**Background**

A brand that sells online wants a folding camera quadcopter for travellers who film landscapes and family outings. It lives in a day bag and reaches its owner by parcel. Buyers send such aircraft back for snapped arms, damaged cameras and batteries that are awkward to change. The brand expects to sell 30,000 a year.

**Goals**

- Hover for 27 minutes on one charge in still air.
- Weigh no more than 600 g ready to fly.
- Fold into 200 x 140 x 75 mm with its propellers on. Anything that comes off by hand may be packed beside it.
- Unfold, and change batteries, without tools.
- Keep the picture level and steady while the body rolls 30° or swings 20° to either side. The view must reach from straight down to 15° above level.
- Lift twice its own weight at full throttle, and film in wind of 8 m/s.
- Detect obstacles at its own height all round, leaving no direction unwatched for more than 5 s.
- Hold its position outdoors, and also low over the ground where satellite reception is poor.

**Constraints**

- It works with the brand's handset: control at 2.4 GHz, video at 5 GHz.
- It records on a microSD card, 15 x 11 x 1 mm, changed without tools.
- Air temperature is 0 to 40 °C, in dry weather.
- Any light that it emits for sensing must be eye-safe, class 1 to IEC 60825-1.
- On flat ground the camera stays at least 5 mm clear wherever it hangs, with power on or off.
- Folded, it survives a fall of 1 m onto a hard floor.

## Design

**How much rotor fits in a 200 mm bag**

Flight time and folded size pull against each other, so I start there. I take 530 g for the finished aircraft: 5.2 N of weight, or 1.3 N per rotor, and 2.6 N per rotor at twice the weight. With four rotors 195 mm across, the ideal hover power is 5.2^1.5 / √(2 × 1.225 × 0.119) = 22 W. At half that efficiency in the air and 70% in motors and controllers it becomes 63 W. With the electronics I budget 74 W.

Three 3,000 mAh pouch cells in series hold 33.3 Wh and weigh 168 g. 33.3 / 74 gives 0.45 h, which is 27 minutes with nothing left. Rotors of 150 mm would fold more easily, but their share of the power rises by 195/150 and the flight drops to about 21 minutes. So the large rotors stay.

A rigid 195 mm propeller turned in line with its folded arm would stick out 97 mm past the motor and make the parcel about 325 mm long. Each blade therefore swings on its own pin, 7.3 mm from the rotor's axis. Spin throws the blades straight. Folded, their pitch lets one lie over the other like shingles.

**Two levels of arms**

The arms are 106 mm (front) and 111 mm (rear) from hinge to rotor. If all four folded at one height, the outer arm's axis would lie 20 mm outside the inner one's, at 54 mm from the centre. Its blades reach 25 mm further, which makes 158 mm against the 140 allowed.

So the front pods stand 27 mm higher than the rear ones. The rear arms fold forward first, and their hub tops at 39.2 mm pass under the nose's edge at 40.3. The front arms then fold back, with their pods more than 3 mm above the rear hinge brackets. The high front rotors need legs, which fold with their arms. At the back two rubber feet under the belly are enough. Folded, the legs stand behind, and on those feet alone the nose would sink. Two more feet under the belly's front keep it level, and leave the ground camera a clear view to about 50° from straight down.

Each hinge is a bought spring cam cartridge that snaps the arm open or shut with 0.2 N m. The motor's peak reaction about the hinge is 0.05 N m, so the arm stays open. Lift is the larger load: 2.6 N × 111 mm = 0.29 N m, taken by two pivots about 9 mm apart, some 32 N each. The upper pivot is a zinc journal running in the canopy in front and in the chassis bracket behind. Moulded walls, ribs and posts are the stops.

The arms are channels 13.4 mm wide and 12 mm deep, open below for the wires. A cover closes each one, and its lips wedge between ribs in the channel, so that the beam resists twist as a box.

**Body and battery**

At 30,000 a year the shells are injection moulded in PC-ABS, with walls of about 1.3 mm and 1° of draft. The chassis is one piece: nose tray, battery tunnel, deck and rear brackets. A battery hatch in the deck would cut a hole of about 83 x 38 mm in the roof that ties front and rear hinges together. I let the pack slide in from the tail instead, where two sprung latches hold it.

The pack's case is flame-retardant ABS, welded, with about 3 mm left over the cells for swelling. A bay floor carries pack and power plug above, and the motor and flight boards below. The flight board sits in rubber grommets, for the sake of its inertial sensor.

**Motors**

Each propeller is driven directly by a bought 1806 outrunner stator and magnet ring, with our own turned aluminium base, die-cast bell and hardened steel shaft in two 683 bearings. Hover takes about 11 W at the shaft; at an estimated 5,200 rpm that is 0.020 N m, against 0.03 rated. Twice the thrust takes about 31 W at 7,350 rpm, or 0.040 N m, against a peak of 0.05 and a top speed of 8,000 rpm. Hubs and blades are glass-filled nylon.

**Keeping the camera level**

Three small hollow-shaft motors turn the camera in yaw, roll and pitch without gears, on a plate that stands on four silicone dampers. The yaw and roll axes lie 5 mm to one side of the lens, toward the pitch motor, so that the camera nearly balances it. The driver stops 4° short of moulded stops, which leaves ±25° of yaw, ±35° of roll, and pitch from 90° down to 20° up.

The motors are listed at 5 mN m. I doubt that for a 12 mm motor at 1 W and count on 1.2. My estimates of the need are 0.4 in pitch and 0.8 in roll at 2 g, and 0.9 in yaw in a 10 m/s side wind. On these figures that is enough, but yaw has little to spare: if the supplier can't confirm 1.2, it needs a larger motor.

**Looking all round**

Four fixed rangefinders would see four directions and leave gaps between them. One class 1 laser rangefinder on a turning head sees them all. Its beam is 95 mm above the ground, clear of the front propellers at about 65.

The head sweeps ±180° at 180°/s, so a direction near the end of the sweep waits at most about 4 s. Reversing it within 0.1 s takes about 0.05 mN m, against 8 rated. A stop ring with lost motion lets the head turn past a half circle each way and still saves its cable. The turret would make the folded aircraft 103 mm high, so it plugs onto the canopy by USB Type-C and comes off by hand.

**Wires, radio and position**

Motor and lamp wires wrap round each hinge socket. Folding unwinds up to 16 mm (131.5° at 7 mm radius), which slides into a free loop in the body. The antennas are in the front legs. The satellite patch lies under the canopy, and a camera in the belly watches the ground.

The compass is in the right leg, about 140 mm from the gimbal's magnets. It is still some 40 mm below one rotor motor, which calibration must cope with. The 2 W video module sits on a finned aluminium spreader behind a grille: 2 W over 42 cm² is about 40 K of warming in still air.

**Assembly and service**

Motors, arms, gimbal, turret and pack are built on the bench. Arms and gimbal go into the chassis, then canopy, video module, bay floor and flight board. With the belly off, the pads and sockets under both boards lie open, so wires are soldered and the aircraft tested before four screws close it. Propellers follow, then turret and battery. The camera's shell is glued, so a broken gimbal is changed as one unit.

**Check against the brief**

- Hover, 27 min: reached only by draining the cells flat. With a fifth in reserve it is 22 minutes, so I count it as missed. Before release the cells must hold 33.3 / 0.8 = 41.6 Wh in the same 168 g, about 250 Wh/kg instead of 200, and it has to be tested whether such cells give the peak current and whether hover takes no more than the estimated 74 W. Bigger ones of today's kind reach 600 g with only 26 minutes.
- Mass: met, 530 g against 600: the 510 g added up below, and the turret.
- Folded size: met, about 180 x 123 x 68 mm with the turret off.
- Unfolding and battery change by hand: met. The hinge's 0.2 N m is about 2 N at the pod, and the pack slides out once two fingers press its latches in by 1.5 mm.
- Camera angles: met while the nose is level, with the ranges above. A nose-down tilt of more than 5° costs part of the upward view, and any nose-up tilt the view straight down. Holding against 8 m/s of wind takes such tilts, so this stays open: their size has to be worked out, and the pitch stops moved apart to suit. Steadiness: to be tested, once the motors' torque is confirmed.
- Twice its weight, and filming in 8 m/s wind: to be tested.
- Obstacle watch: the 5 s limit is met, with about 4 s at the worst direction. Range, and the gaps between readings, are to be tested.
- Holding position, and the radio link: to be tested.
- Memory card: met, through a slot in the belly's front with a notch for a fingernail; it is 12 x 1.6 mm, for a card of 11 x 1.
- 0 to 40 °C: to be tested. The stators depend on the propellers' wash; without it they would overheat at rated load.
- Eye safety: met, by the class 1 module.
- Camera over the ground: met, about 8 mm at the roll stop, with the arms open or folded. Without the front feet the folded nose would sink until the rear pods touch the ground, and only about 1 mm would be left. Ahead of the rear feet, the folded aircraft has its body and pack (345 g) at 53 mm, the front arms (85 g) at 5 mm and the rear arms (80 g) at 99 mm. Together they act at (345 × 53 + 85 × 5 + 80 × 99) / 510 = 52 mm, well short of the front feet at 90 mm, so it stands level.
- Fall of 1 m: missed. I expect the gimbal's yokes, 1.25 mm thick at their motor seats, to break. Before release a clip-on cover must hold the camera still and lead the blow into the nose tray; its fit between the folded rear rotors and within the folded size has to be worked out, and the fall tested.

One more weak spot: a hand that forces a front arm against its folded stop brings the arm and its cover near yield. The arm must get thicker walls where it meets that stop, about 12 mm from the pivot, and the stress there has to be worked out anew.

The changes named above for release aren't in the model yet: it still has the 33.3 Wh pack, the narrower pitch stops and the thinner front arms, and lacks the clip-on camera cover.

design.py (build123d, millimetres) builds the pieces and their assembly, and ends with product, the parts list, where each made piece names the folder of its shop programs. Its other words: bodies: what moves as one, the first standing still; joins: how the copies of a body hold; joints: a tree, each at 0 in the pose drawn; stops: copies that meet at the end of a range; couples: gears, screws, belts and cables; followers: pushed along until they touch; springs: their two ends; cables: drawn only; order: each copy with the way it comes from, and how far; show: about six seconds of the product at work; pushed: stays until it is moved on; yearly: how many are made in a year; spec: the ratings, loads, sizes and flows of such a product; drives: what moves each axis; tools: tool points with their payload; balances: it walks, flies, swims or balances. Part 1 of 4:

FILE: design.py
"""A folding camera quadcopter with a three-axis gimbal and a laser obstacle turret."""
from functools import cache
from math import acos, asin, copysign, cos, degrees, pi, radians, sin, tan

from build123d import *

# x is the aircraft's left, y its tail. Points are those of the left side; a third number rounds a corner.

# ---- Mouldings and their screws
WALL = 1.3
DRAFT, SHUT_OFF = 1.0, 3.0  # edges along which the parting climbs lean more
CORNER, RIB_ROOT = 0.6, 0.3  # inside radii between walls, and at the roots of ribs and bosses
GATE_ROOM = 0.7  # left free over a gate's vestige
SCREW, PILOT, CLEAR = 1.7, 1.3, 1.9  # thread-forming shell screws
BOSS, HEAD_ROOM, SEAT_FLOOR = 3.6, 4.0, 1.2

# ---- Body
HULL_HALF, MOUTH_HALF, TAPER_Y = 23.7, 21.9, 18.0  # half widths at the belly seam, and where the flanks begin to close in
SEAM_Z, RIM_Z = 17.0, 53.0  # belly seam, canopy seam
BULKHEAD_Y, DECK_Y, MOUTH_Y, TAIL_Y = -34.0, -24.0, 52.5, 61.0
FLANK_Y = -32.6  # where the flanks' front edges meet the nose floor
BAY_TOP, BAY_HOOD = 54.6, (21.0, -33.0)  # the hood rises under the canopy, over the pack's nose; half width and front
NOSE = [(0, -109.6, 80), (17, -107, 3), (30.6, -94, 3)]
SHOULDER = [(40.7, -47, 5), (39.3, -42.5, 3)]
WAIST = [(29.6, -35.6, 4), (27.8, -31.2, 3), (23.1, -27.5)]
NOSE_FLOOR, NOSE_SKIRT, HINGE_SKIRT = 42.3, 40.3, 38.3  # undersides
CHIN = ((-110, 48), (-96, NOSE_SKIRT))  # y, z of the slope over the camera
GIMBAL_X = 5.0  # the yaw and roll axes lie toward the pitch motor, so that the camera balances it
GIMBAL_WELL = [(0, -106.4, 20), (12, -104.4, 20), (25.4, -95.6, 8), (28.8, -87, 8), (24.4, -78.6, 8), (18, -68.6, 5), (GIMBAL_X + 4.6, -68, 1.5), (GIMBAL_X + 3.4, -65.4, 2)]  # clears yaw, roll and pitch together
# Roof rows: y, the crease's x and z, the side facet's slope in degrees, depth and width of the step inside the crease
CANOPY_ROWS = [(-113, 17.5, 53.8, 3, 0.7, 2.8), (-101, 17.4, 56.4, 7, 0.8, 2.6), (-89, 17.3, 58.7, 12, 0.8, 2.2), (-77, 17.2, 60.7, 17, 0.7, 1.8), (-65, 17.1, 62.4, 19, 0.55, 1.4),
               (-54, 17, 63.9, 20, 0.5, 1.1), (-43, 16.8, 65.2, 23, 0.4, 0.9), (-33, 16.6, 66.2, 30, 0.3, 0.8), (-23, 16.5, 66.9, 38, 0.3, 0.8)]
DECK_ROWS = [(-46, 16.6, 65.5, 44, 0.3, 0.8), (-24, 16.5, 66.8, 37, 0.3, 0.8), (-2, 16.4, 67.5, 31, 0.3, 0.8), (20, 16.2, 67.6, 29, 0.3, 0.8), (42, 15.5, 66.8, 27, 0.3, 0.8), (66, 13.4, 65.1, 20, 0.3, 0.8)]
CROWN = 0.7
TAIL_BULGE, TAIL_BEVEL_Z, TAIL_BEVEL, TAIL_ARC = 3.0, 63.2, 20, 70  # the bevel's foot, its slope, and its radius in plan
TAIL_BLEND, TAIL_CREASE = (8.5, 46.5, 68.95, 20.5), [(15.7, 38), (14.7, 52.4, 5), (0, 54, 50)]  # tip and slope of the cones that round the bevel's corners; the crease round the deck's end
BRACKET = [(22.4, 16), (41.2, 31.8, 3), (41.2, 50.2, 3), (20.8, 51.8)]  # rear hinge bracket
BRACKET_ROOT = [(15, 9.8), *BRACKET[1:3], (15, 52.25)]  # the same, run on into the body
BRACKET_LOW, BRACKET_OPEN, BRACKET_EDGE, BRACKET_TOP = 12.0, 25.0, 28.2, 30.5
BUMPER = (23.5, 5.5, 4.4, 14.5, 34)  # x, y, diameter, foot and top of the rib on each flank
BELLY_Z, BELLY_KNEE, BELLY_SLOPE = 6.0, 14.5, 33
BELLY_Y = (-60, 58)
BELLY_SCREW = (16, -53)
CANOPY_SCREW, CANOPY_REAR_SCREW, CANOPY_SEAT = (30.5, -70), (15, -28.6), 59.0
FLOOR_SCREW, FLOOR_REAR_SCREW = (15.5, -35), (25.6, 47.3)  # the bay floor hangs from the chassis
FOOT = (10.5, 44, 8, 3)  # x, y, diameter, height
FRONT_FOOT = (10.5, -45.5)  # keeps the folded nose level, outside the ground camera's view
LAMP_NOTCH = [(2.6, 0), (2.7, -3.9, 2), (5.2, -6.4, 6), (11, -8.5, 10), (16.6, -7.9, 1), (17.2, 0)]  # along the nose's corner, down from the rim
LAMP_BULGE, LAMP_ARC, LAMP_FLUTES = 2.8, 13, (4.8, 6.2, 7.6)
CATCH_Y, GUIDE_X = 50.4, 19.0  # battery catch and guide ribs
GUIDE_T = 1.5
GUIDE_Y = (-20, 11, CATCH_Y + GUIDE_T / 2)  # the last is the catch

# ---- Arms: pivot, height of the pod's underside, pivot to rotor, heading when open, then heights above the pod's underside
FRONT = dict(pivot=(33.4, -50.3), z=34.4, length=106.4, heading=-34.2, beam=(7.9, 19.9), root=(9.8, 18.0), top_step=(11.5, 21), low_step=(15, 18), screws=(26, 74))
REAR = dict(pivot=(34.2, 36.8), z=7.4, length=111.2, heading=41.5, beam=(7.1, 19.1), root=(10.4, 17.2), top_step=(24, 19), low_step=(25, 30), screws=(38, 79))
FRONT_FOLD, REAR_FOLD = 122, 131.5
ARM_HALF, ARM_EDGE = 6.7, 0.9
POD_R, POD_H, POD_FLOOR, POD_VENT = 13.2, 10.0, 2.2, 9.7
POD_BLEND, POD_EDGE = 5.0, 0.6
BEAM_END, BEAM_CHAMFER = 14.4, 1.4  # from the rotor's axis
BLISTER_Z, BLISTER = 2.4, (22, 24.5)  # lamp housing under the arm: its underside, and where it slopes up, from the rotor's axis
VENT_R, VENT_W, VENT_L = (20.3, 23.6, 26.9), 1.8, 6.4
ARM_LAMP = 17.4  # from the rotor's axis
COVER_T, COVER_START, COVER_HALF = 1.1, 7.5, 5.2
KEYS, KEY_W, KEY_IN, LIP_H = 5, 1.2, 4.4, 2.4  # ribs on the beam's walls, between which the cover's lips wedge
# Hinge cartridge: twelve disc springs 6 x 3.2 x 0.3 press a 45 degree cam at radius 2.7 with 60 N, which holds 0.2 N m
BARREL, BARREL_CORNER, BARREL_H, JOURNAL_TOP = 7.0, 1.8, 6.8, 11.0  # the square drives the arm, the round end is its upper pivot
NECK_D, NECK_H, FLANGE_T, SOCKET_R = 9.6, 1.9, 1.0, 5.6
EAR_R, EAR_ANGLE = 10.4, 29  # its two screws
SHIM_D, SHIM_BORE, SHIM_T = 11.0, 7.1, 0.4
LOOM, LOOM_WAY, GRIP_AT, GRIP_WALL = 2.6, 6.4, 11.0, 4.8  # the arm grips its wires here; they slide through the way in the chassis
REAR_STOP = (6.6, 8.56)  # along and beside the open arm
LEG_TOP, LEG_IN, LEG_HALF, LEG_SCREW_Z = 6.4, 8.6, 5.6, -19.0
LEG_WALL, LEG_PLATE, LEG_RIB, ANTENNA_HOLE, ANTENNA_HOLE_D = 1.25, 1.2, 7.0, 10.4, 2.0

# ---- Rotor drive
BASE_Z, BASE_D, BASE_T, BASE_PCD = POD_FLOOR + WALL, 16.6, 2.5, 12.4
TUBE_D, TUBE_STEP, TUBE_TOP = 8.5, 10.0, 16.2
BEARING_BORE, BEARING_D, BEARING_W = 3.0, 7.0, 3.0  # 683 bearings
LOWER_SEAT, UPPER_SEAT = BEARING_D - 0.01, BEARING_D + 0.02  # the lower one is pressed in; the upper one comes on the shaft, and is bonded
BEARING_Z = (BASE_Z, TUBE_TOP - BEARING_W)
STATOR_D, STATOR_Z, STATOR_H, SLOTS, POLES = 18.0, 9.0, 6.0, 12, 14
BELL_D, RING_BORE, RING_Z, RING_H = 23.0, 21.2, 8.6, 7.6
BELL_TOP, BELL_RIM, BELL_CEILING, SPOKE_W = 21.0, 17.9, 16.6, 5.0
SHAFT_Z, CLIP_T, GROOVE_D = (1.4, BELL_TOP + 1.5), 0.6, 2.3
WASHER_D, WASHER_T = 4.2, 0.3  # keeps the clip off the bearing's outer ring
GROOVE_Z = BEARING_Z[0] - WASHER_T
HUB_SCREW, HUB_BASE, HUB_LUG, HUB_PLATE = 6.5, 1.5, 5.7, (8.8, 10.8)  # the screws' distance from the axis, then heights above the bell
BLADE_PIVOT, EYE_D, EYE_T = 7.3, 9.0, 3.0
PIN_HEAD = (3.2, 0.7)
PIN_D, PIN_SHANK, PIN_BORE, CLINCH, CLINCH_Z = 2.4, 2.0, 1.3, (3.2, 0.35), 1.0  # a shouldered rivet, rolled over under the hub
BLADE_Z = (HUB_LUG + HUB_PLATE[0]) / 2
# Blade rows: radius, leading edge's offset and height, trailing edge's offset and height, thickness
BLADE_ROWS = [(10, -3.1, 0, 3.1, 0, 2.2), (14, -4.1, 0.9, 5.6, -1.4, 2.0), (19, -4.7, 1.5, 11.8, -3.2, 1.8), (24, -4.8, 1.7, 16.4, -4.3, 1.7), (30, -4.6, 1.8, 17.8, -4.4, 1.6),
              (39, -3.9, 1.8, 17.1, -3.9, 1.5), (50, -2.7, 1.8, 16, -3, 1.4), (62, -1, 1.8, 15, -1.8, 1.3), (73, 0.6, 1.7, 14, -0.8, 1.2), (82, 1.9, 1.7, 13.2, 0, 1.15),
              (89, 3.3, 1.6, 12.5, 0.5, 1.1), (93.5, 4.9, 1.5, 11.8, 0.8, 1.05), (96.3, 6.7, 1.4, 11, 1, 1.0), (97.5, 8.2, 1.3, 10.2, 1.1, 0.95)]
AEROFOIL = [(0, 0, 0), (0.04, 0.2, 0.6), (0.14, 0.56, 0.9), (0.35, 1, 1), (0.68, 0.75, 0.76), (0.85, 0.4, 0.56), (0.94, 0.17, 0.36), (1, 0, 0)]  # parts of chord, camber and thickness
TRAILING_EDGE = 0.5  # what the melt still fills
ROTOR_ANGLES = dict(front_left=47, front_right=131, rear_left=132, rear_right=48.5)

# ---- Gimbal
YAW_Y, PITCH_Y, CAMERA_Z = -77.0, -92.0, 29.0
CAMERA_X, CAMERA_DEPTH, CAMERA_H, CAMERA_SPLIT = (-17.5, 12.0), 15.0, 16.2, -4.2
LENS_D, LENS_OUT = 13.2, 12.5
ROTOR_PAD = [(CAMERA_SPLIT, -5.5), (7.2, -5.5, 1.2), (7.2, -2.6, 1), (3.2, 5, 2), (CAMERA_SPLIT, 5)]
GM_D, GM_H, GM_STATOR, GM_PCD, GM_BORE = 12.0, 6.5, 2.0, 7.0, 3.0  # gimbal motors; the leads' slim plugs pass the bore lengthwise
CUP_D, CAP_D = 16.8, 11.8
ROLL_Y = -78.8  # face of the roll motor's rotor
YAW_STOP, ROLL_STOP, PITCH_STOPS = 29, 39, (-94, 24)  # the driver halts 4 degrees before each stop
STOP_PEG, PITCH_PIN, PITCH_PIN_R = 3.0, 1.8, 7.45
DAMPERS, DAMPER_H, DAMPER_NECK = [(28, -81), (13, -64.5)], 7.0, 3.0
PLATE_Z = NOSE_FLOOR + WALL + DAMPER_H

# ---- Turret
TURRET_Y, TURRET_Z, PEDESTAL_TOP = -50.0, 61.6, 87.3
PEDESTAL_FOOT, PEDESTAL_HEAD = (10.6, -8.8, 16.5), (8.4, -8.1, 8.8)  # half width, front and back from the axis
HEAD_W, HEAD_H, HEAD_Y, HEAD_R, HEAD_EDGE = 26.6, 15.2, (-10.5, 10.2), 4.2, 0.6
HEAD_Z = PEDESTAL_TOP + 0.15
LASER, RECEIVER = (-4.8, 4.0), (3.4, 9.6)  # x and diameter of the two windows
RECEIVER_LENS, LENS_SEAT, DETECTOR = (0.4, 1.6), 8.1, -5.8  # rim and dome give f = 15.2, and a focus 13.9 behind the seat
MODULE, RING_TEETH, PINION_TEETH = 0.4, 26, 11
PINION_Y = MODULE * (RING_TEETH - PINION_TEETH) / 2
GEAR_Z, GEAR_H, GEAR_NECK, GEAR_COLLAR = 79.7, 3.4, 6.0, 7.0  # the collar stops the head lifting
PINION_H, SCAN_MOTOR_Z, SCAN_MOTOR_D = GEAR_H - GATE_ROOM, TURRET_Z + 1.3, 6.0
SCAN_STOP, RING_SWING = 185, 130  # the head takes the stop ring along after a lost motion
MAGNET_D, STOP_RING, STOP_FINGER = 9.4, (9.6, 13.2, 0.8), (5.7, 8)  # bore, outside, thickness; inner radius and half angle of lug and finger
USB_PLUG, USB_SOCKET, USB_MOUTH, USB_DEPTH = (8.25, 2.4), (8.94, 3.26), (8.34, 2.56), 6.2  # USB Type-C: the turret plugs onto the canopy
USB_Y, USB_SCREW, USB_BOARD = 10.6, 6.5, 0.8
USB_PLUG_Z, USB_SOCKET_Z = TURRET_Z + 4.2, TURRET_Z - 7.5  # the faces of their two boards
STOP_RING_Z, STOP_RING_PLAY = GEAR_Z + GEAR_H + 1.1, 0.05  # the top of the gear's web
TURRET_SCREWS = [(side * USB_SCREW, USB_Y) for side in (1, -1)]

# ---- Battery
PACK_HALF, PACK_Z, PACK_Y, PACK_WALL, PACK_SPLIT = 18.9, (18.4, 54.4), (-30.0, 52.7), 1.0, 39.4  # 3 is left free over cells, tape and strips, for them to swell by a tenth
PACK_CORNER = PACK_WALL / 2  # inside radius
LEAD_IN, NOSE_CHAMFER = 30, 1.4  # of the pack's nose and the bay's mouth
CAP_Y, LID_WALL, BUTTON_SUNK, BUTTON_GUARD = 59.5, 1.15, 0.1, 0.5
SWITCH_H, SWITCH_TRAVEL, BUTTON_GAP = 1.6, 0.15, 0.25  # B3U-1000P; the gap takes up the cap's tolerances
CELL, CELL_Y = (35.0, 65.0, 10.0), 9.0
LATCH_Z, LATCH_H, LATCH_X, LATCH_TRAVEL, SPRING_SEAT, SPRING_Y = 35.6, 7.0, 17.8, 1.5, 9.5, 47.6
LATCH_PEG = 2.8  # carries the spring, and guides the latch in the spring seat
SPRING_D, SPRING_WIRE, SPRING_FREE, SPRING_FITTED = 4.0, 0.35, 10.0, LATCH_X - 1.2 - SPRING_SEAT

# ---- Boards and modules
PHASE_PADS, LAMP_PADS, SUPPLY_PADS = (16.3, 12.0), (16.3, 19.0), (2.6, 0)  # on the motor board, from its middle
PHASE_PITCH, LAMP_PITCH = 4.0, 1.8
ESC_LINK, FLIGHT_LINK, SIDE_SOCKETS, NOSE_SOCKETS = 3.0, 6.5, 14.7, (7.7, -18.6)  # mouths of the sockets: set back from the edges that face each other, and from the flight board's middle
SOCKET_ROWS = dict(satellite=(1, -8.3), compass=(1, 0.05), video=(1, 8.9), gimbal=(-1, -6.7), turret=(-1, 4.8))  # side and place along the flight board; no two have the same number of pins
BOARD_Z, BOARD_T, BOARD_CORNER, BOARD_HOLE = 12.8, 1.0, 2.0, 2.0  # both boards hang face down, and are wired with the belly off
ESC, ESC_Y, ESC_HOLE = (36.0, 56.0), 24.0, (15.0, 25.0)
FLIGHT, FLIGHT_Y, FLIGHT_HOLE = (34.0, 39.0), -28.0, (13.5, 16.0)
BAROMETER, FOAM, FOAM_POCKET = (6.9, -6.2), (4.4, 4.4, 3.0), (2.8, 2.8, 1.1)  # on the flight board, from its middle
GROMMET_NECK, GROMMET_FLANGE, SLEEVE_D = 3.4, 0.8, 2.4  # as fitted; the screws clamp the sleeves
LAMP_BOARD, LAMP_CORNER, LAMP_LEAD = (9.0, 6.4, 0.8), 0.8, 2.6
PACK_BOARD, PACK_BOARD_Y = (27.0, 30.0), PACK_Y[1]
BAY_FLOOR_Z, BAY_FLOOR_T, BAY_FLOOR_Y = SEAM_Z + 0.1, 1.2, (-47.0, MOUTH_Y)
PLUG_EAR, PLUG_TAG = (9.5, -34.5), -34.0
VIDEO_Y, VIDEO_SCREW, VIDEO_Z = -45.5, 9.0, 37.0
GPS_Y, GPS_SCREW, GPS_Z = -72.0, 12.0, 55.1
DOWN_CAMERA_Y = -50.5
READER_Y, READER_SCREW, READER_POST = (-58.4, -43.0), (8.6, -54.0), 2.8
CARD_SLOT, NAIL_NOTCH = (6.0, BAY_FLOOR_Z - 2.4, BAY_FLOOR_Z - 0.8), (8.0, 4.4)  # half width, foot and top, for a microSD card 11 x 1
SPREADER, SPREADER_T, SPREADER_FIN, FINS = (23.6, 19.0, 13.5), 1.5, 1.0, (0, 3.3, 6.6, 11.3)  # 42 cm2 with the module's top: 2 W warm it by 40 K in still air
SPREADER_Y, GRILLE = VIDEO_Y - 2, (1.65, 4.95, 8.6)


# ---------------------------------------------------------------- sketches and features
def outline(points, plane=Plane.XY):
    """A sketch through corners (x, y) or (x, y, radius)."""
    area = sum(a[0] * b[1] - b[0] * a[1] for a, b in zip(points, points[1:] + points[:1]))
    with BuildSketch(plane) as sketch:
        Polygon(*[p[:2] for p in points[::1 if area > 0 else -1]], align=None)
        for x, y, radius in [p for p in points if len(p) > 2 and p[2] > 0]:
            fillet(sketch.vertices().sort_by_distance((x, y, 0))[0], radius)
    return sketch.sketch


def flipped(points, side=-1):
    return [(side * p[0], *p[1:]) for p in points]


def both(points):
    """The whole outline from its left half."""
    return points + flipped([p for p in points if p[0]])[::-1]


def pairs(*points):
    return [(side * x, y) for x, y in points for side in (1, -1)]


def oblong(x0, x1, y0, y1, radius=0):
    return [(x0, y0, radius), (x1, y0, radius), (x1, y1, radius), (x0, y1, radius)]


def inset(points, by):
    """The outline moved inward."""
    turn = 1 if sum(a[0] * b[1] - b[0] * a[1] for a, b in zip(points, points[1:] + points[:1])) > 0 else -1
    moved = []
    for a, p, b in zip(points[-1:] + points, points, points[1:] + points[:1]):
        u, v = (Vector(p[:2]) - Vector(a[:2])).normalized(), (Vector(b[:2]) - Vector(p[:2])).normalized()
        shift = Vector(-u.Y - v.Y, u.X + v.X) * (turn * by / (1 + u.dot(v)))
        radius = max(p[2] - by * turn * (1 if u.cross(v).Z > 0 else -1), 0.4) if len(p) > 2 and p[2] else 0
        moved.append((p[0] + shift.X, p[1] + shift.Y, radius))
    return moved


def polar(radius, angle, centre=(0, 0)):
    return centre[0] + radius * cos(radians(angle)), centre[1] + radius * sin(radians(angle))


def lean(height, angle=DRAFT):
    return height * tan(radians(angle))


def prism(points, z0, z1, taper=DRAFT, on=Plane.XY, edge=0.0):
    """The outline at z0, extruded to z1 and narrowing on its way by the draft; edge rounds its far end."""
    down = z1 < z0
    with BuildPart() as feature:
        extrude(outline(flipped(points) if down else points), amount=abs(z1 - z0), dir=(0, 0, 1))
        if taper:
            draft([face for face in feature.faces() if abs(face.normal_at().Z) < 0.5], Plane.XY, taper)
        if edge:
            fillet(feature.edges().group_by(Axis.Z)[-1], edge)
    return feature.part.solid().moved(on.location * Location((0, 0, z0), (0, 180 * down, 0)))


def peg(at, d, z0, z1, taper=0.0, on=Plane.XY):
    """A round boss or hole of diameter d at z0, narrowing toward z1 by the draft."""
    start, height = Plane((*at, z0), x_dir=(1, 0, 0), z_dir=(0, 0, z1 - z0)), abs(z1 - z0)
    solid = Solid.make_cone(d / 2, d / 2 - lean(height, taper), height, start) if taper else Solid.make_cylinder(d / 2, height, start)
    return solid.moved(on.location)


def brick(x0, x1, y0, y1, z0, z1):
    return Solid.make_box(abs(x1 - x0), abs(y1 - y0), abs(z1 - z0), Plane((min(x0, x1), min(y0, y1), min(z0, z1))))


def turned(profile, at=(0, 0), on=Plane.XY):
    """The profile (radius, z) revolved about z."""
    with BuildPart() as feature:
        revolve(outline(profile, Plane.XZ), Axis.Z)
    return feature.part.solid().moved(on.location * Pos(*at))


def join(*features):
    add(list(features))


def cut(*features):
    add(list(features), mode=Mode.SUBTRACT)


def keep(feature):
    add(feature, mode=Mode.INTERSECT)


def inside_corners(builder, x=(0, 200), y=(-200, 200), z=(-200, 200)):
    """The sharp inside edges that lie within these limits, on both sides of x = 0."""
    sides, corners = {}, []
    for face in builder.faces():
        for edge in face.edges():
            spots = [edge @ t for t in (0, 0.25, 0.5, 0.75, 1)]
            if all(x[0] <= abs(p.X) <= x[1] and y[0] <= p.Y <= y[1] and z[0] <= p.Z <= z[1] for p in spots):
                sides.setdefault(edge, []).append((face.normal_at(spots[2]), edge % 0.5))
    for edge, faces in sides.items():
        if len(faces) == 2 and faces[0][0].cross(faces[0][1]).dot(faces[1][0]) > 0.5:
            corners.append(edge)
    return corners


def post(at, root, tip, d=BOSS):
    """A screw boss, d across at its tip."""
    return peg(at, d + 2 * lean(abs(tip - root), 0.6), root, tip, 0.6)


def pilot(at, mouth, floor, d=PILOT, on=Plane.XY, taper=0.6):
    """The cored hole for a thread-forming screw, with its lead-in; d holds 2 below the mouth."""
    way, wide, narrow = 1 if floor > mouth else -1, d / 2 + lean(1.8, taper), d / 2 - lean(abs(floor - mouth) - 2, taper)
    return turned([(0, mouth - way * 0.1), (wide + 0.3, mouth - way * 0.1), (wide, mouth + way * 0.2), (narrow, floor), (0, floor)], at, on)


def well(at, mouth, top):
    """The room for a sunk screw head in a raised seat that ends at top, with the shank's hole."""
    way = 1 if top > mouth else -1
    head = top - way * SEAT_FLOOR
    return turned([(0, mouth), (HEAD_ROOM / 2 + lean(abs(head - mouth)), mouth), (HEAD_ROOM / 2, head), (CLEAR / 2, head), (CLEAR / 2, top + way * 0.1), (0, top + way * 0.1)], at)


def seat(at, root, top):
    return peg(at, HEAD_ROOM + 2.2 + 2 * lean(abs(top - root)), root, top, DRAFT)


SIDE = Plane.YZ  # sketches in y, z; extruded along x
END = Plane((0, 0, 0), x_dir=(1, 0, 0), z_dir=(0, -1, 0))  # sketches in x, z; extruded toward the nose


def mirrored(part):
    with BuildPart() as twin:
        add(mirror(part, Plane.YZ, mode=Mode.PRIVATE))
    return twin.part


# ---------------------------------------------------------------- body
TRAY = both(NOSE + SHOULDER + [(22.8, BULKHEAD_Y - 1), (22.8, BULKHEAD_Y + 1.5)])
HULL_PLAN = both([(HULL_HALF, BULKHEAD_Y), (HULL_HALF, TAPER_Y, 200), (MOUTH_HALF - 0.5, TAIL_Y, 7.5), (0, TAIL_Y + TAIL_BULGE, 60)])
CANOPY_PLAN = both(NOSE + SHOULDER + WAIST + [(23.1, DECK_Y - 0.15)])


def roof(rows, wall=0.0):
    """The creased top of canopy and deck, or its inside."""
    sections = []
    for y, x, z, slope, step, ribbon in rows:
        x, z = x - lean(wall, slope / 2), z - wall
        far = polar(31, -slope, (x, z))
        half = [(x - ribbon, y, z - step), (x, y, z), (far[0], y, far[1]), (far[0], y, 10)]
        corners = half + flipped(half)[::-1]
        crown = Edge.make_three_point_arc(corners[-1], (0, y, z - step + CROWN), corners[0])
        sections.append(Wire([crown, *(Edge.make_line(a, b) for a, b in zip(corners, corners[1:]))]))
    return Solid.make_loft(sections)


def hull(wall=0.0):
    """The battery's tunnel with the deck over it, or its inside."""
    foot = TAIL_BEVEL_Z - wall / cos(radians(TAIL_BEVEL))
    bevel = [(TAIL_ARC - 25, foot + lean(25, TAIL_BEVEL)), (TAIL_ARC + 8, foot - lean(8, TAIL_BEVEL)), (TAIL_ARC + 8, 80), (TAIL_ARC - 25, 80)]
    with BuildPart() as skin:
        add(prism(inset(HULL_PLAN, wall), SEAM_Z - wall, 70))
        keep(roof(DECK_ROWS, wall))
        cut(turned(bevel, (0, TAIL_Y + TAIL_BULGE - 1.5 - TAIL_ARC)))
        x, y, tip, slope = TAIL_BLEND
        cone = [(0, tip - wall * 1.08), (25, tip - wall * 1.08 - lean(25, slope)), (25, 80), (0, 80)]
        cut(*[turned(cone, (side * x, y)) & brick(side * (x + 0.5), side * 30, y + 0.5, 80, 50, 79) for side in (1, -1)])
        if not wall:
            crease = both(TAIL_CREASE)
            cut(prism(crease, 70, 62, 3) - prism(inset(crease, 1.0), 62, 70, 3) - brick(-20, 20, 30, 43, 60, 71) - roof(DECK_ROWS, 0.3))
        cut(prism(oblong(-30, 30, -50, DECK_Y + wall + lean(20)), RIM_Z - wall + 20, RIM_Z - wall))
    return skin.part


def chin(wall=0.0):
    (y0, z0), (y1, z1) = CHIN
    slope, lift = (z1 - z0) / (y1 - y0), wall * 1.15
    return prism([(y0 - 4, z0 - 4 * slope + lift), (y1 + 8, z1 + 8 * slope + lift), (y1 + 8, 30), (y0 - 4, 30)], -45, 45, 0, SIDE)


def hinge_ears(arm, side=1):
    return flipped([polar(EAR_R, 180 + way * EAR_ANGLE, arm["pivot"]) for way in (1, -1)], side)


def beside(arm, along, across):
    """A point in plan, measured from the open left arm's pivot."""
    return polar(across, arm["heading"] + 90, polar(along, arm["heading"], arm["pivot"]))


def lamp_plane(side=1):
    """The nose's corner facet, from its front end at the rim."""
    (x0, y0, _), (x1, y1, _) = NOSE[1:]
    along = Vector(side * (x1 - x0), y1 - y0).normalized() * side
    return Plane((side * x0, y0, RIM_Z), x_dir=along, z_dir=(along.Y, -along.X, -lean(1)))


def flange_z(arm):
    return arm["z"] + arm["root"][0] - NECK_H


def pivot_ring(arm, side, top):
    """The upper bearing of an arm and its bore."""
    at, z, r = flipped([arm["pivot"]], side)[0], arm["z"] + arm["root"][1] + SHIM_T + 0.1, BARREL / 2 + 0.04
    end = arm["z"] + arm["root"][0] + JOURNAL_TOP + 0.15
    return post(at, top, z, BARREL + 2.8), turned([(0, z - 0.1), (r + 0.3, z - 0.1), (r, z + 0.2), (r, end), (0, end)], at)


FRONT_STOP = -ARM_HALF + lean(FRONT["root"][0]) - 0.03  # the open front arm lies against the pocket's wall


def hinge_pocket(side):
    """A front hinge pocket, run on out of the tray's side."""
    floor = Plane.XY.offset(NOSE_FLOOR + WALL)
    plan = [beside(FRONT, 60, FRONT_STOP), beside(FRONT, -1, FRONT_STOP), (28, -58.6), (22.2, -58.6), (22.2, -30), (90, -30)]
    with BuildPart() as pocket:
        extrude(outline(flipped(plan, side), floor), amount=RIM_Z + 1 - floor.origin.Z)
        draft([face for face in pocket.faces() if abs(face.normal_at().Z) < 0.5 and abs(face.center().X) > 30], floor, -SHUT_OFF)
        draft([face for face in pocket.faces() if abs(face.normal_at().Z) < 0.5 and abs(face.center().X) < 30], floor, -DRAFT)
        fillet([edge for edge in pocket.edges() if edge.center().Y < -58 and abs(edge.center().X) < 30 and abs((edge % 0.5).Z) > 0.5], CORNER + 0.2)
        fillet(pocket.edges().group_by(Axis.Z)[0], CORNER)
    return pocket.part


def bracket_mouth(side):
    """The open side of a rear hinge bracket; the folded arm lies against the end of its front wall."""
    folded = REAR["pivot"][0] - ARM_HALF + 0.28
    mouth = [(folded, 14), (80, 14), beside(REAR, 60, 7.5), beside(REAR, 7, 7.5), (folded, 36)]
    return prism(inset(flipped(mouth, side), -lean(BRACKET_OPEN - SEAM_Z + 1, SHUT_OFF)), SEAM_Z - 1, BRACKET_OPEN, SHUT_OFF)


def lamp_notch(side, out=2):
    return prism(flipped([(2.4, 1), *LAMP_NOTCH[1:-1], (17.3, 1)], side), -WALL - 0.3, out, 0, lamp_plane(side))


def tail_mouth():
    """The battery's way in, and the lead-in along its top."""
    ramp = [(TAIL_Y - 1, BAY_TOP), (TAIL_Y + 5, BAY_TOP), (TAIL_Y + 5, BAY_TOP + lean(6, LEAD_IN))]
    return prism(oblong(-30, 30, MOUTH_Y - lean(BAY_TOP - SEAM_Z + 1), 90), SEAM_Z - 1, BAY_TOP), prism(ramp, -30, 30, 0, SIDE)


@cache
def make_chassis():
    floor, stop = NOSE_FLOOR + WALL, FRONT_STOP
    room = both(inset(TRAY, WALL)[:3] + [(36, -63.8, 1), (31.6, -60.2, 1), (20.9, -60.2, 1), (20.9, BULKHEAD_Y + 0.75, 1)])
    stop_post = beside(REAR, *REAR_STOP)
    shut = dict(FRONT, heading=FRONT["heading"] + FRONT_FOLD)
    stop_rib = [beside(shut, along, across) for along, across in ((11.3, -stop), (12.7, -stop), (12.7, 12.3), (11.3, 12.3))]  # the folded front arm lies against this rib
    with BuildPart() as chassis:
        # Nose tray with the front hinge pockets
        add(prism(TRAY, RIM_Z, HINGE_SKIRT))
        cut(chin(), prism([(-100, 30), (-100, NOSE_SKIRT), (-67, NOSE_SKIRT), (-63, HINGE_SKIRT - 0.5), (-63, 30)], -45, 45, 0, SIDE))
        cut(prism(inset(TRAY, WALL + 0.15), HINGE_SKIRT - 1, NOSE_FLOOR) & prism(oblong(-50, 50, CHIN[1][0] + 1.2, 0), HINGE_SKIRT - 1, NOSE_FLOOR))
        fillet(inside_corners(chassis, z=(NOSE_SKIRT - 0.1, NOSE_FLOOR + 0.1), y=(-100, -68)) + inside_corners(chassis, z=(NOSE_FLOOR - 0.1, NOSE_FLOOR + 0.1), y=(-93, 0)), RIB_ROOT)
        cut(hinge_pocket(1), hinge_pocket(-1))
        # Battery tunnel, deck and rear hinge brackets
        join(hull())
        for side in (1, -1):
            plan = flipped(BRACKET, side)
            edge = flipped(BRACKET_ROOT, side)
            join(prism(plan, SEAM_Z, BRACKET_EDGE), prism(inset(edge, lean(BRACKET_EDGE - SEAM_Z) + 0.05), BRACKET_EDGE, BRACKET_TOP, 43))
            join(peg((side * BUMPER[0], BUMPER[1]), BUMPER[2], SEAM_Z, BUMPER[4], DRAFT))
            inner = [(x, y, radius or CORNER + 0.2) for x, y, radius in inset(plan, WALL + 0.1)]
            cut(prism(inner, SEAM_Z - 1, BRACKET_EDGE, edge=RIB_ROOT), prism(inset(plan, WALL + 1.7), BRACKET_EDGE - 0.5, BRACKET_TOP - WALL, edge=RIB_ROOT))
            cut(bracket_mouth(side))
        cut(hull(WALL), prism(room, RIM_Z + 0.5, floor) - chin(WALL))
        fillet(inside_corners(chassis, x=(0, 21), y=(-61, -33), z=(floor - 0.1, floor + 0.1)) + inside_corners(chassis, y=(-110, -60), z=(floor - 0.1, RIM_Z - 2)), CORNER)
        cut(tail_mouth()[0])
        join(prism(oblong(-BAY_HOOD[0], BAY_HOOD[0], BAY_HOOD[1], DECK_Y + 1), RIM_Z - 0.5, BAY_TOP + WALL))
        cut(prism(oblong(WALL - BAY_HOOD[0], BAY_HOOD[0] - WALL, BAY_HOOD[1] + WALL, DECK_Y + 3), RIM_Z - WALL - 0.1, BAY_TOP))
        cut(prism(oblong(-26, 26, -50, FLANK_Y + lean(NOSE_FLOOR - SEAM_Z + 1, SHUT_OFF)), SEAM_Z - 1, NOSE_FLOOR, SHUT_OFF), prism(oblong(WALL - HULL_HALF, HULL_HALF - WALL, -50, -28), SEAM_Z - WALL, NOSE_FLOOR))
        # Inside radii: on the brackets, under the deck, in and on the hood, and under the shelf beside it
        fillet(inside_corners(chassis, x=(21, 24), y=(BRACKET[0][1], MOUTH_Y), z=(BRACKET_TOP - 0.1, BRACKET_TOP + 0.1)), CORNER)
        eaves = inside_corners(chassis, x=(19, 22), y=(DECK_Y + 1, MOUTH_Y + 3), z=(RIM_Z + 8, TAIL_BEVEL_Z + 0.1))
        creases = [edge for edge in inside_corners(chassis, x=(14, 17), y=(DECK_Y + 1, MOUTH_Y), z=(TAIL_BEVEL_Z, 67)) if edge.length > 30]
        fillet(eaves + creases + inside_corners(chassis, y=(DECK_Y + 1, DECK_Y + 2), z=(RIM_Z - 2, 67)), CORNER)
        fillet(inside_corners(chassis, x=(0, 20), y=(BAY_HOOD[1] + 1, DECK_Y + 2), z=(RIM_Z - 2, BAY_TOP + 0.1)) + inside_corners(chassis, y=(DECK_Y - 0.1, DECK_Y + 0.2), z=(BAY_TOP, BAY_TOP + 2)), CORNER)
        fillet(inside_corners(chassis, x=(0, 22), y=(FLANK_Y + 0.3, DECK_Y + 2), z=(NOSE_FLOOR - 0.1, RIM_Z - 1)), RIB_ROOT)
        inner, eave = inset(HULL_PLAN, WALL), TAIL_BEVEL_Z - 0.1  # a cove round the tail
        cove = prism(inset(inner, -0.3), SEAM_Z - WALL, eave + 1) - prism(inner, SEAM_Z - WALL, eave, edge=2) - prism(inset(inner, 1.6), SEAM_Z, eave + 2)
        join(cove & hull(WALL / 2) & brick(-30, 30, MOUTH_Y + 0.5, 70, eave - 3, 70))
        # Battery guides and catches
        for side in (1, -1):
            for y in GUIDE_Y:
                join(prism(inset(flipped(oblong(GUIDE_X, 23, y - GUIDE_T / 2, y + GUIDE_T / 2), side), -lean(15, 0.55)), BAY_TOP + 15.5, 27, 0.55) & hull(WALL / 2))
            join(prism(flipped(oblong(11.3, 12.6, DECK_Y + 0.7, TAIL_Y + TAIL_BULGE), side), 67, BAY_TOP, 0.55) & hull(WALL / 2))
        fillet(inside_corners(chassis, x=(11, 13), y=(DECK_Y + 1, TAIL_Y + 1), z=(RIM_Z + 8, 67)), RIB_ROOT)
        fillet([edge for y in GUIDE_Y for edge in inside_corners(chassis, x=(18, 23), y=(y - GUIDE_T / 2 - 0.4, y + GUIDE_T / 2 + 0.4), z=(26, 67))], RIB_ROOT)
        cut(tail_mouth()[1])
        # Hinge posts, the arms' stops, and screw bosses
        for side in (1, -1):
            ring, bore = pivot_ring(REAR, side, BRACKET_TOP - 1)
            over_bevel = brick(-50, 50, 0, 60, BRACKET_EDGE + 0.1, 40) - prism(inset(flipped(BRACKET_ROOT, side), 0.8), BRACKET_EDGE, BRACKET_TOP, 43)
            join(ring, post(flipped([stop_post], side)[0], BRACKET_TOP - 1.0, SEAM_Z, 4.0) - over_bevel)
            web = [beside(REAR, along, across) for along, across in ((REAR_STOP[0], 6.5), (15, 6.5), (15, 8), (REAR_STOP[0], 8))]
            join(prism(flipped(web, side), BRACKET_TOP - 1, SEAM_Z + 0.5, 0.55) & prism(inset(flipped(BRACKET, side), 0.6), SEAM_Z, BRACKET_EDGE + 0.3))
            join(*[post(at, BRACKET_TOP - 0.8, flange_z(REAR)) for at in hinge_ears(REAR, side)])
            join(*[prism(oblong(side * 22.4, x, y - 0.55, y + 0.55), BRACKET_TOP - 1, SEAM_Z + 0.5, 0.55) for x, y in hinge_ears(REAR, side)])
            join(*[post(at, floor - 0.5, floor + 6) for at in hinge_ears(FRONT, side)], prism(flipped(stop_rib, side), floor - 0.5, floor + 7))
            join(*[prism(oblong(side * 21.6, x, y - 0.65, y + 0.65), floor - 0.5, floor + 5.8, 0.55) for x, y in hinge_ears(FRONT, side)])
            cut(bore, peg(flipped([FRONT["pivot"]], side)[0], NECK_D + 0.1, NOSE_FLOOR - 1, floor + 0.5))
            cut(*[pilot(at, flange_z(arm), flange_z(arm) + 5) for arm in (FRONT, REAR) for at in hinge_ears(arm, side)])
        join(*[post(at, floor - 0.5, floor + 4.5) for at in pairs(BELLY_SCREW)], *[seat(at, BAY_TOP + 0.5, CANOPY_SEAT) for at in pairs(CANOPY_REAR_SCREW)])
        for screw, root, tip in ((FLOOR_SCREW, NOSE_FLOOR + 0.5, BAY_FLOOR_Z + BAY_FLOOR_T), (FLOOR_REAR_SCREW, BRACKET_TOP - 0.8, SEAM_Z)):
            join(*[post(at, root, tip) for at in pairs(screw)])
            cut(*[pilot(at, tip, tip + 5) for at in pairs(screw)])
        join(*[post(at, NOSE_FLOOR + 0.5, VIDEO_Z + 1) for at in pairs((VIDEO_SCREW, VIDEO_Y))], *[post(at, floor - 0.5, floor + 3) for at in pairs((VIDEO_SCREW, VIDEO_Y + 7))])
        cut(*[pilot(at, NOSE_FLOOR, NOSE_FLOOR + 4.6) for at in pairs(BELLY_SCREW)], *[pilot(at, SEAM_Z, SEAM_Z + 5) for at in pairs(stop_post)])
        cut(*[pilot(at, VIDEO_Z + 1, NOSE_FLOOR + 0.5) for at in pairs((VIDEO_SCREW, VIDEO_Y))], *[pilot(at, floor + 3, NOSE_FLOOR - 0.1) for at in pairs((VIDEO_SCREW, VIDEO_Y + 7))])
        cut(*[well(at, BAY_TOP - 0.5, CANOPY_SEAT) for at in pairs(CANOPY_REAR_SCREW)], *[peg(at, CLEAR, NOSE_FLOOR - 1, floor + 1) for at in pairs(CANOPY_SCREW)])
        # Radii at the roots of bosses, hood and bumpers, and where brackets and pockets meet the flanks
        roots = inside_corners(chassis, x=(6, 19), y=(-56, -25), z=(NOSE_FLOOR - 0.1, BAY_TOP + WALL + 0.1))
        fillet([edge for edge in roots if edge.is_closed and edge.length > pi * BOSS] + inside_corners(chassis, y=(BULKHEAD_Y, DECK_Y + 0.1), z=(RIM_Z - 0.1, RIM_Z + 0.1)), RIB_ROOT)
        fillet(inside_corners(chassis, x=(23, 24), y=(BUMPER[1] - BUMPER[2], BUMPER[1] + BUMPER[2]), z=(SEAM_Z - 1, BUMPER[4] + 1)), RIB_ROOT)
        fillet(inside_corners(chassis, x=(21.6, 22), y=(MOUTH_Y - 1.2, MOUTH_Y - 0.5), z=(SEAM_Z - 1, BRACKET_EDGE + 1)), RIB_ROOT)
        fillet([edge for edge in inside_corners(chassis, x=(21.9, 22.3), y=(BULKHEAD_Y, BULKHEAD_Y + 1), z=(floor, RIM_Z + 1)) if edge.length > 3], RIB_ROOT)
        # Lamp notches; gimbal well, damper holes, and the ways through which the arms' wires slide
        cut(prism(both(GIMBAL_WELL), 38, 48), *[peg(at, DAMPER_NECK, NOSE_FLOOR - 1, floor + 1) for at in pairs(*DAMPERS)])
        for side in (1, -1):
            cut(lamp_notch(side))
            way = lambda arm, out: flipped(oblong(20, out, arm["pivot"][1] - LOOM_WAY / 2, arm["pivot"][1] + LOOM_WAY / 2), side)
            cut(prism(way(FRONT, 23.4), RIM_Z + 1, floor + 0.01), prism(way(REAR, 24.2), SEAM_Z - 1, SEAM_Z + 6), prism(flipped(oblong(13.2, 20.4, -49.4, -38, 1.5), side), floor + 1, NOSE_FLOOR - 1))
    return chassis.part


def pedestal_plan(size, gap=0.0):
    half, front, back = size
    return oblong(-half - gap, half + gap, front - gap, back + gap, 5 + gap)


def usb_section(size, gap=0.0):
    half, deep = size[0] / 2 + gap, size[1] / 2 + gap
    return oblong(-half, half, USB_Y - deep, USB_Y + deep, deep - 0.1)


def canopy_mouth():
    """The open rear end, where the side walls' inner edges lean more."""
    half = WAIST[-1][0] - WALL + 0.3 + lean(1, SHUT_OFF)
    return prism(oblong(-half, half, DECK_Y - 2, DECK_Y + 4), RIM_Z - 1, 69, SHUT_OFF) & roof(CANOPY_ROWS, WALL)

@cache
def make_canopy():
    room = inset(both(NOSE + SHOULDER + WAIST + [(23.1, DECK_Y + 0.3)]), WALL)
    turret = Plane((0, TURRET_Y, 0))
    with BuildPart() as canopy:
        add(prism(CANOPY_PLAN, RIM_Z, 69))
        keep(roof(CANOPY_ROWS))
        cut(prism(inset(room, -lean(1)), RIM_Z - 1, 69) & roof(CANOPY_ROWS, WALL), canopy_mouth())
        # Turret socket, arm bearings and bosses
        inside = [prism(pedestal_plan(PEDESTAL_FOOT, 1.5), 68, TURRET_Z - WALL, on=turret)]
        inside += [post(at, 66, NOSE_FLOOR + WALL) for at in pairs(CANOPY_SCREW)] + [post(at, 68, CANOPY_SEAT) for at in pairs(CANOPY_REAR_SCREW)]
        inside += [turret.location * post(at, TURRET_Z - 0.5, USB_SOCKET_Z) for at in TURRET_SCREWS]
        inside += [post(at, 66, GPS_Z + 0.8) for at in pairs((GPS_SCREW, GPS_Y))] + [pivot_ring(FRONT, side, 64)[0] for side in (1, -1)]
        under_skin = roof(CANOPY_ROWS, WALL / 2)
        join(*[feature & under_skin for feature in inside])
        fillet(inside_corners(canopy, x=(0, PEDESTAL_FOOT[0] + 1.6), y=(TURRET_Y - 11, TURRET_Y + 19), z=(TURRET_Z, 66)), CORNER)
        cut(prism(pedestal_plan(PEDESTAL_FOOT, 0.25), 69, TURRET_Z, on=turret), *[pivot_ring(FRONT, side, 64)[1] for side in (1, -1)])
        cut(*[pilot(at, USB_SOCKET_Z, USB_SOCKET_Z + 5, on=turret) for at in TURRET_SCREWS], prism(usb_section(USB_SOCKET, 0.12), TURRET_Z - WALL - 0.1, TURRET_Z + 0.1, 0, turret))
        cut(*[pilot(at, NOSE_FLOOR + WALL, NOSE_FLOOR + 9) for at in pairs(CANOPY_SCREW)], *[pilot(at, CANOPY_SEAT, CANOPY_SEAT + 5.4) for at in pairs(CANOPY_REAR_SCREW)])
        cut(*[pilot(at, GPS_Z + 0.8, GPS_Z + 5) for at in pairs((GPS_SCREW, GPS_Y))])
    return canopy.part


BELLY_PLAN = both([(21.4, BELLY_Y[0], 7), (HULL_HALF, BULKHEAD_Y + 1, 40), (HULL_HALF, TAPER_Y, 200), (MOUTH_HALF - 0.3, BELLY_Y[1], 7)])


def belly_skin(wall=0.0):
    top = NOSE_FLOOR + wall
    plan = inset(BELLY_PLAN, wall + lean(SEAM_Z - BELLY_KNEE))
    knee = BELLY_KNEE + lean(wall, BELLY_SLOPE / 2)
    with BuildPart() as skin:
        add(prism(inset(plan, -lean(top - knee)), top, knee))
        join(prism(plan, knee, BELLY_Z + wall, BELLY_SLOPE, edge=CORNER if wall else 0))
        for side in (1, -1):
            tray = flipped(BRACKET_ROOT, side)
            join(prism(inset(tray, wall), SEAM_Z + wall, BRACKET_LOW + wall, edge=CORNER if wall else 0))
    return skin.part


def corners_of(half, y=0.0):
    return pairs(*[(half[0], y + way * half[1]) for way in (1, -1)])


def esc_screws():
    return corners_of(ESC_HOLE, ESC_Y)


def flight_screws():
    return corners_of(FLIGHT_HOLE, FLIGHT_Y)


def front_windows(back=BELLY_Y[0] + 3, front=BELLY_Y[0] - 2):
    """The grille ahead of the heat spreader's fins, and the card's slot with its notch for a nail."""
    half, foot, top = CARD_SLOT
    windows = [oblong(side * x - 0.9, side * x + 0.9, VIDEO_Z - 2 - SPREADER[2] + 1, VIDEO_Z - 3.5, 0.8) for x in GRILLE for side in (1, -1)]
    nail, rise = NAIL_NOTCH[0] / 2, foot + NAIL_NOTCH[1]
    return [prism(window, -back, -front, 0, END) for window in (*windows, both([(half, foot), (half, top), (nail, top), (nail, rise, 2.2)]))]


def belly_notches():
    """The step down to the seam; the camera lead's notch and the two air outlets."""
    top = NOSE_FLOOR + 1
    outlets = [prism(flipped(oblong(20, 30, -48.7, -36.8), side), top, VIDEO_Z - 3, SHUT_OFF) for side in (1, -1)]
    return [prism(oblong(-90, 90, FLANK_Y - 0.15 - lean(1, SHUT_OFF), 120), top, SEAM_Z, SHUT_OFF), prism(oblong(-7.2, 7.2, -66, -57), top, VIDEO_Z - 1, SHUT_OFF), *outlets]


@cache
def make_belly():
    floor, stop_post = BELLY_Z + WALL, beside(REAR, *REAR_STOP)
    with BuildPart() as belly:
        add(belly_skin())
        join(*[peg(at, BUMPER[2], SEAM_Z, BUMPER[3], DRAFT) for at in pairs(BUMPER[:2])])
        join(*[peg(at, FOOT[2] + 1.6, BELLY_Z + 0.5, FOOT[3], 5) for at in pairs(FOOT[:2], FRONT_FOOT)])
        cut(belly_skin(WALL), *[peg(at, FOOT[2] - 1, floor + 0.2, FOOT[3] + WALL, 5) for at in pairs(FOOT[:2], FRONT_FOOT)])
        cut(*belly_notches(), *front_windows())
        # Screw seats, camera nest and vents
        inside = [seat(at, BELLY_Z, NOSE_FLOOR) for at in pairs(BELLY_SCREW)]
        under_skin = belly_skin(WALL / 2)
        join(*[feature & under_skin for feature in inside], *[seat(at, BRACKET_LOW + 0.5, SEAM_Z) for at in pairs(stop_post)])
        join(prism(oblong(-5.5, 5.5, DOWN_CAMERA_Y - 4, DOWN_CAMERA_Y + 4, 1), floor - 0.5, floor + 2.5))
        cut(prism(oblong(-4.15, 4.15, DOWN_CAMERA_Y - 2.65, DOWN_CAMERA_Y + 2.65), floor + 3, floor), peg((0, DOWN_CAMERA_Y), 4.4, BELLY_Z - 1, floor + 1))
        cut(*[well(at, BELLY_Z - 1, NOSE_FLOOR) for at in pairs(BELLY_SCREW)], *[well(at, BRACKET_LOW - 1, SEAM_Z) for at in pairs(stop_post)])
        cut(*[prism(oblong(x - 0.8, x + 0.8, y, y + 14, 0.7), BELLY_Z - 1, floor + 1, 0) for x in (-9, -5.4, -1.8, 1.8, 5.4, 9) for y in (-40, -22, 2, 20)])
    return belly.part


@cache
def make_left_nose_lens():
    """In the plane of the nose's corner; z points out."""
    rim = inset(LAMP_NOTCH, 0.08)
    with BuildPart() as lens:
        add(prism(rim, -WALL - 0.1, 0.1, 0))
        bulge = lambda wall: peg((10, LAMP_BULGE - LAMP_ARC), 2 * (LAMP_ARC - wall), -2, 12, on=END)
        flutes = [prism(oblong(u - 0.4, u + 0.4, -4.8, -1.8), 4, 0, 1) - bulge(0.3) for u in LAMP_FLUTES]
        join((prism(rim, 0.1, LAMP_BULGE + 0.2, 8) & bulge(0)) - flutes)
        join(prism([(1.8, -0.1), (1.8, -3.4), (6, -5.6), (15, -7.2), (17.4, -7.2), (17.4, -0.1)], -WALL - 0.1, -WALL - 1.2, 0))  # flange
        cut(prism([(4.2, -1.4), (4.6, -3.3), (8.6, -4.9), (15.4, -5.9), (15.7, -1.4)], -WALL - 1.3, LAMP_BULGE, 3) & bulge(WALL))  # room for the lamp
    return lens.part


def make_right_nose_lens():
    return mirrored(make_left_nose_lens())


# ---------------------------------------------------------------- arms: x along the arm from its pivot, +y the side that folds against the body
def underside(arm, lift=0.0):
    """The stepped line of the arm's underside, from root to pod."""
    length, low, (u0, u1) = arm["length"], arm["beam"][0], arm["low_step"]
    shift = lift * 0.6
    return [(-10, arm["root"][0] + lift), (u0 + shift * 0.5, arm["root"][0] + lift), (u1 + shift * 0.5, low + lift),
            (length - BLISTER[1] + shift, low + lift), (length - BLISTER[0] + shift, BLISTER_Z + lift), (length - 5, BLISTER_Z + lift)]


def below(line):
    return prism(line + [(line[-1][0], -5), (line[0][0], -5)], -15, 15, 0, END)


def arm_plan(arm):
    return [(-ARM_HALF, -ARM_HALF, ARM_HALF - 0.1), (arm["length"], -ARM_HALF), (arm["length"], ARM_HALF), (-ARM_HALF, ARM_HALF, ARM_HALF - 0.1)]


def beam(arm, wall=0.0):
    length, top = arm["length"], arm["beam"][1] - wall
    front, back = arm["top_step"]
    with BuildPart() as skin:
        add(prism(inset(arm_plan(arm), wall), 0, top))
        fillet(skin.edges().group_by(Axis.Z)[-1], CORNER if wall else ARM_EDGE)
        rise = (back - front) / (2 * ARM_HALF)
        step = [(-12, -10), (front - 3.5 * rise + wall + 1.5, -10), (back + 3.5 * rise + wall + 1.5, 10), (-12, 10)]
        cut(prism(step, top + 0.2, arm["root"][1] - wall, 35))
        end, foot = BEAM_END + wall, top - BEAM_CHAMFER + wall / 2
        knee = end + lean(foot - POD_H, 3)
        cut(turned([(0, POD_H - wall), (end, POD_H - wall), (knee, foot), (knee + 2, foot + 2), (0, foot + 2)], (length, 0)))
    return skin.part


def pod_skin(arm, edge=POD_EDGE):
    """The motor's cup, blended into the beam."""
    length = arm["length"]
    with BuildPart() as skin:
        with BuildSketch() as plan:
            with Locations((length, 0)):
                Circle(POD_R)
                Rectangle(BLISTER[0] - 2, 2 * ARM_HALF, align=(Align.MAX, Align.CENTER))
            fillet(plan.vertices().filter_by_position(Axis.X, length - POD_R, length - 5), POD_BLEND)
        extrude(amount=POD_H)
        draft([face for face in skin.faces() if abs(face.normal_at().Z) < 0.5], Plane.XY, DRAFT)
        if edge:
            fillet(skin.edges().group_by(Axis.Z)[-1].sort_by(SortBy.LENGTH)[-1], edge)
    return skin.part


def base_screws(axis=(0, 0)):
    return [polar(BASE_PCD / 2, angle, axis) for angle in (0, 120, 240)]


def barrel_square(gap=0.0, z=0.0):
    """The hinge's drive, drafted like its socket."""
    half = BARREL / 2 + lean(BARREL_H, 0.55) + gap
    return prism(oblong(-half, half, -half, half, BARREL_CORNER), z, z + BARREL_H, 0.55)


def motor_cup(arm, edge=CORNER):
    """The room for the motor."""
    r, top = POD_R - 1.35, POD_H + 0.1
    return turned([(0, top), (r, top), (r - lean(top - BASE_Z, SHUT_OFF), BASE_Z, edge), (0, BASE_Z)], (arm["length"], 0))


def wire_notch(arm):
    """Opens the root round the hinge socket, for the wires."""
    low, top = arm["root"][0] - 0.5, arm["root"][1] - 2
    return prism([(6.6, 2.8), (6.6, 9), (-9, 9), (-9, -9), (-3.4, -9), (-1.8, -0.1)], low, top, SHUT_OFF)


def key_places(arm):
    first, last = arm["screws"][0] - 6, arm["screws"][1] + 6
    return [first + (last - first) * k / (KEYS - 1) for k in range(KEYS)]


@cache
def arm_moulding(name):
    arm = dict(front=FRONT, rear=REAR)[name]
    length, (root_low, root_top), (low, top), motor = arm["length"], arm["root"], arm["beam"], (arm["length"], 0)
    socket, under_skin = BARREL / 2 + 0.04, beam(arm, 0.6)
    with BuildPart() as moulding:
        add(beam(arm))
        join(pod_skin(arm))
        cut(below(underside(arm)) - peg(motor, 2 * POD_R, 0, POD_H, DRAFT))
        # Wire channel, motor cup and hinge socket
        recess = [(0, -0.1), (POD_R - 1.3, -0.1), (POD_R - 1.3 - lean(POD_FLOOR + 0.1), POD_FLOOR, CORNER), (0, POD_FLOOR)]
        cut(beam(arm, 1.2) - peg(motor, 2 * (POD_R - 1.8), -1, 30, -0.6), motor_cup(arm), turned(recess, motor), wire_notch(arm))
        join(post((0, 0), root_top - 0.5, root_low, 2 * SOCKET_R))
        # A thicker roof and three ribs lead the lift into the socket. Cross ribs back the wall that meets one stop; the other wall is thicker, and grips the wires against a rib
        join(prism(oblong(socket + 0.5, 15, -5.8, 5.8), top, root_top - 1.95, 0.55) & under_skin)
        ribs = [(1.55, GRIP_AT + 1), (-0.7, arm["screws"][0] - 0.6), (-2.95, arm["top_step"][0] + 10)]
        ribs = [oblong(socket + 0.6, end, v - 0.7, v + 0.7) for v, end in ribs] + [oblong(GRIP_AT - 0.65, GRIP_AT + 0.65, -5.8, 1.6), oblong(1, 5.6, -5.8, -socket + 0.2)]
        ribs += [[(6.6, 5.8), (8.6, GRIP_WALL), (14.6, GRIP_WALL), (14.6, 5.8)]]
        join(*[(prism(rib, top, root_low, 0.55) & under_skin) - brick(COVER_START - GATE_ROOM, 60, -9, 9, 0, root_low + COVER_T + 0.1) for rib in ribs])
        cut(barrel_square(0.03, root_low), peg((0, 0), 2 * socket - 0.04, root_low + BARREL_H, root_top + 1, -0.6))
        # Gussets where the beam meets the pod, and the keys that take the cover's shear
        for side in (1, -1):
            gusset = [(length - u, side * v) for u, v in ((20, 5.8), (17, 3.7), (10, 3.7), (10, 5.8))]
            join((prism(gusset, top, BLISTER_Z + 3.3, 0.55) & under_skin) - peg(motor, 2 * (POD_R - 1.3), POD_H + 0.1, BASE_Z, SHUT_OFF))
            keys = [inset(oblong(u - KEY_W / 2, u + KEY_W / 2, side * KEY_IN, side * 5.8), -lean(top - low - COVER_T, 0.55)) for u in key_places(arm)]
            join(*[prism(key, top, low + COVER_T + 0.1, 0.55) & under_skin for key in keys])
        seat_top = low + 2.7
        join(*[post((u, 0), top - 0.6, seat_top) for u in arm["screws"]])
        fillet(inside_corners(moulding, x=(14.9, arm["screws"][1] + 3), y=(-4, 4), z=(root_top - 1.3, top)), RIB_ROOT)
        cut(*[pilot((u, 0), seat_top, top - 1.2) for u in arm["screws"]])
        cut(*[peg(at, 2.2, 0, BASE_Z + 1) for at in base_screws(motor)], peg(motor, 6.6, 0, BASE_Z + 1))
        if arm is FRONT:  # antenna hole and leg notch
            cut(peg((length + ANTENNA_HOLE, 0), ANTENNA_HOLE_D, 0, BASE_Z + 1), prism(oblong(length + LEG_IN, length + 15, -LEG_HALF - 0.1, LEG_HALF + 0.1), -0.1, POD_FLOOR))
        # Three cooling slots under the motor
        with BuildSketch(Plane.XY.offset(POD_FLOOR)):
            for angle in (60, 180, 300):
                SlotArc(Edge.make_circle(POD_VENT, Plane((length, 0, 0)), angle - 22, angle + 22), 2.0)
        extrude(amount=WALL, dir=(0, 0, 1), mode=Mode.SUBTRACT)
        # Three more in the top of the beam
        with BuildSketch(Plane.XY.offset(top - 1.25)):
            for radius in VENT_R:
                sweep_angle = degrees(VENT_L / radius)
                SlotArc(Edge.make_circle(radius, Plane((length, 0, 0)), 180 - sweep_angle / 2, 180 + sweep_angle / 2), VENT_W)
        extrude(amount=2, mode=Mode.SUBTRACT)
    return moulding.part


def other_hand(part):
    with BuildPart() as twin:
        add(mirror(part, Plane.XZ, mode=Mode.PRIVATE))
    return twin.part


def make_front_left_arm():
    return arm_moulding("front")


def make_front_right_arm():
    return other_hand(arm_moulding("front"))


def make_rear_left_arm():
    return other_hand(arm_moulding("rear"))


def make_rear_right_arm():
    return arm_moulding("rear")


def arm_cover(arm):
    """Closes the wire channel from below and carries the lamp. Its lips wedge between the keys, so that the beam twists as a closed box."""
    length, low, keys = arm["length"], arm["beam"][0], key_places(arm)
    with BuildPart() as cover:
        add(prism(underside(arm) + underside(arm, COVER_T)[::-1], -COVER_HALF, COVER_HALF, 0, END))
        cut(brick(-12, COVER_START, -9, 9, 0, 20), peg((length, 0), 2 * POD_R + 0.2, 0, 9))
        join(*[seat((u, 0), low + 0.5, low + 2.7) for u in arm["screws"]])
        lips = [oblong(a + KEY_W / 2, b - KEY_W / 2, side * (COVER_HALF - 1), side * COVER_HALF) for a, b in zip(keys, keys[1:]) for side in (1, -1)]
        join(*[prism(lip, low + COVER_T, low + COVER_T + LIP_H, 0.6) for lip in lips])
        cut(*[well((u, 0), low - 0.5, low + 2.7) for u in arm["screws"]])
        cut(prism(oblong(length - ARM_LAMP - 2.4, length - ARM_LAMP + 2.4, -3.4, 3.4, 1), 0, BLISTER_Z + 1.5, 0))
    return cover.part


def make_front_arm_cover():
    return arm_cover(FRONT)


def make_rear_arm_cover():
    return arm_cover(REAR)


def make_arm_lens():
    with BuildPart() as lens:
        add(prism(oblong(-2.35, 2.35, -3.35, 3.35, 1), 0, 1.1, 0))
        join(prism(oblong(-3.2, 3.2, -4.5, 4.5, 1), 1.1, 2.3, 0))
        cut(prism(oblong(-1.9, 1.9, -3.3, 3.3, 0.6), 2.4, 1.15, 2))
    return lens.part


def leg_skin(wall=0.0):
    """x outward from the rotor's axis. Rows: z, half width, outer face."""
    rows = [(LEG_TOP - 1.2, LEG_HALF, 15.0), (-2, LEG_HALF, 14.7), (-12, 5.3, 14.2), (-23, 4.8, 13.5), (-FRONT["z"] + wall, 4.2, 12.7)]
    sections = []
    for z, half, out in rows:
        half, out, back = half - wall, out - wall, LEG_IN - wall
        corners = [(out - 1.3, -half + 0.15, z), (back, -half, z), (back, half, z), (out - 1.3, half - 0.15, z)]
        sections.append(Wire([Edge.make_three_point_arc(corners[-1], (out, 0, z), corners[0]), *(Edge.make_line(a, b) for a, b in zip(corners, corners[1:]))]))
    return Solid.make_loft(sections)


def lug_seat(x):
    """The drafted underside of the leg's plate."""
    return POD_FLOOR - LEG_PLATE + lean(LEG_IN - x, 0.55)
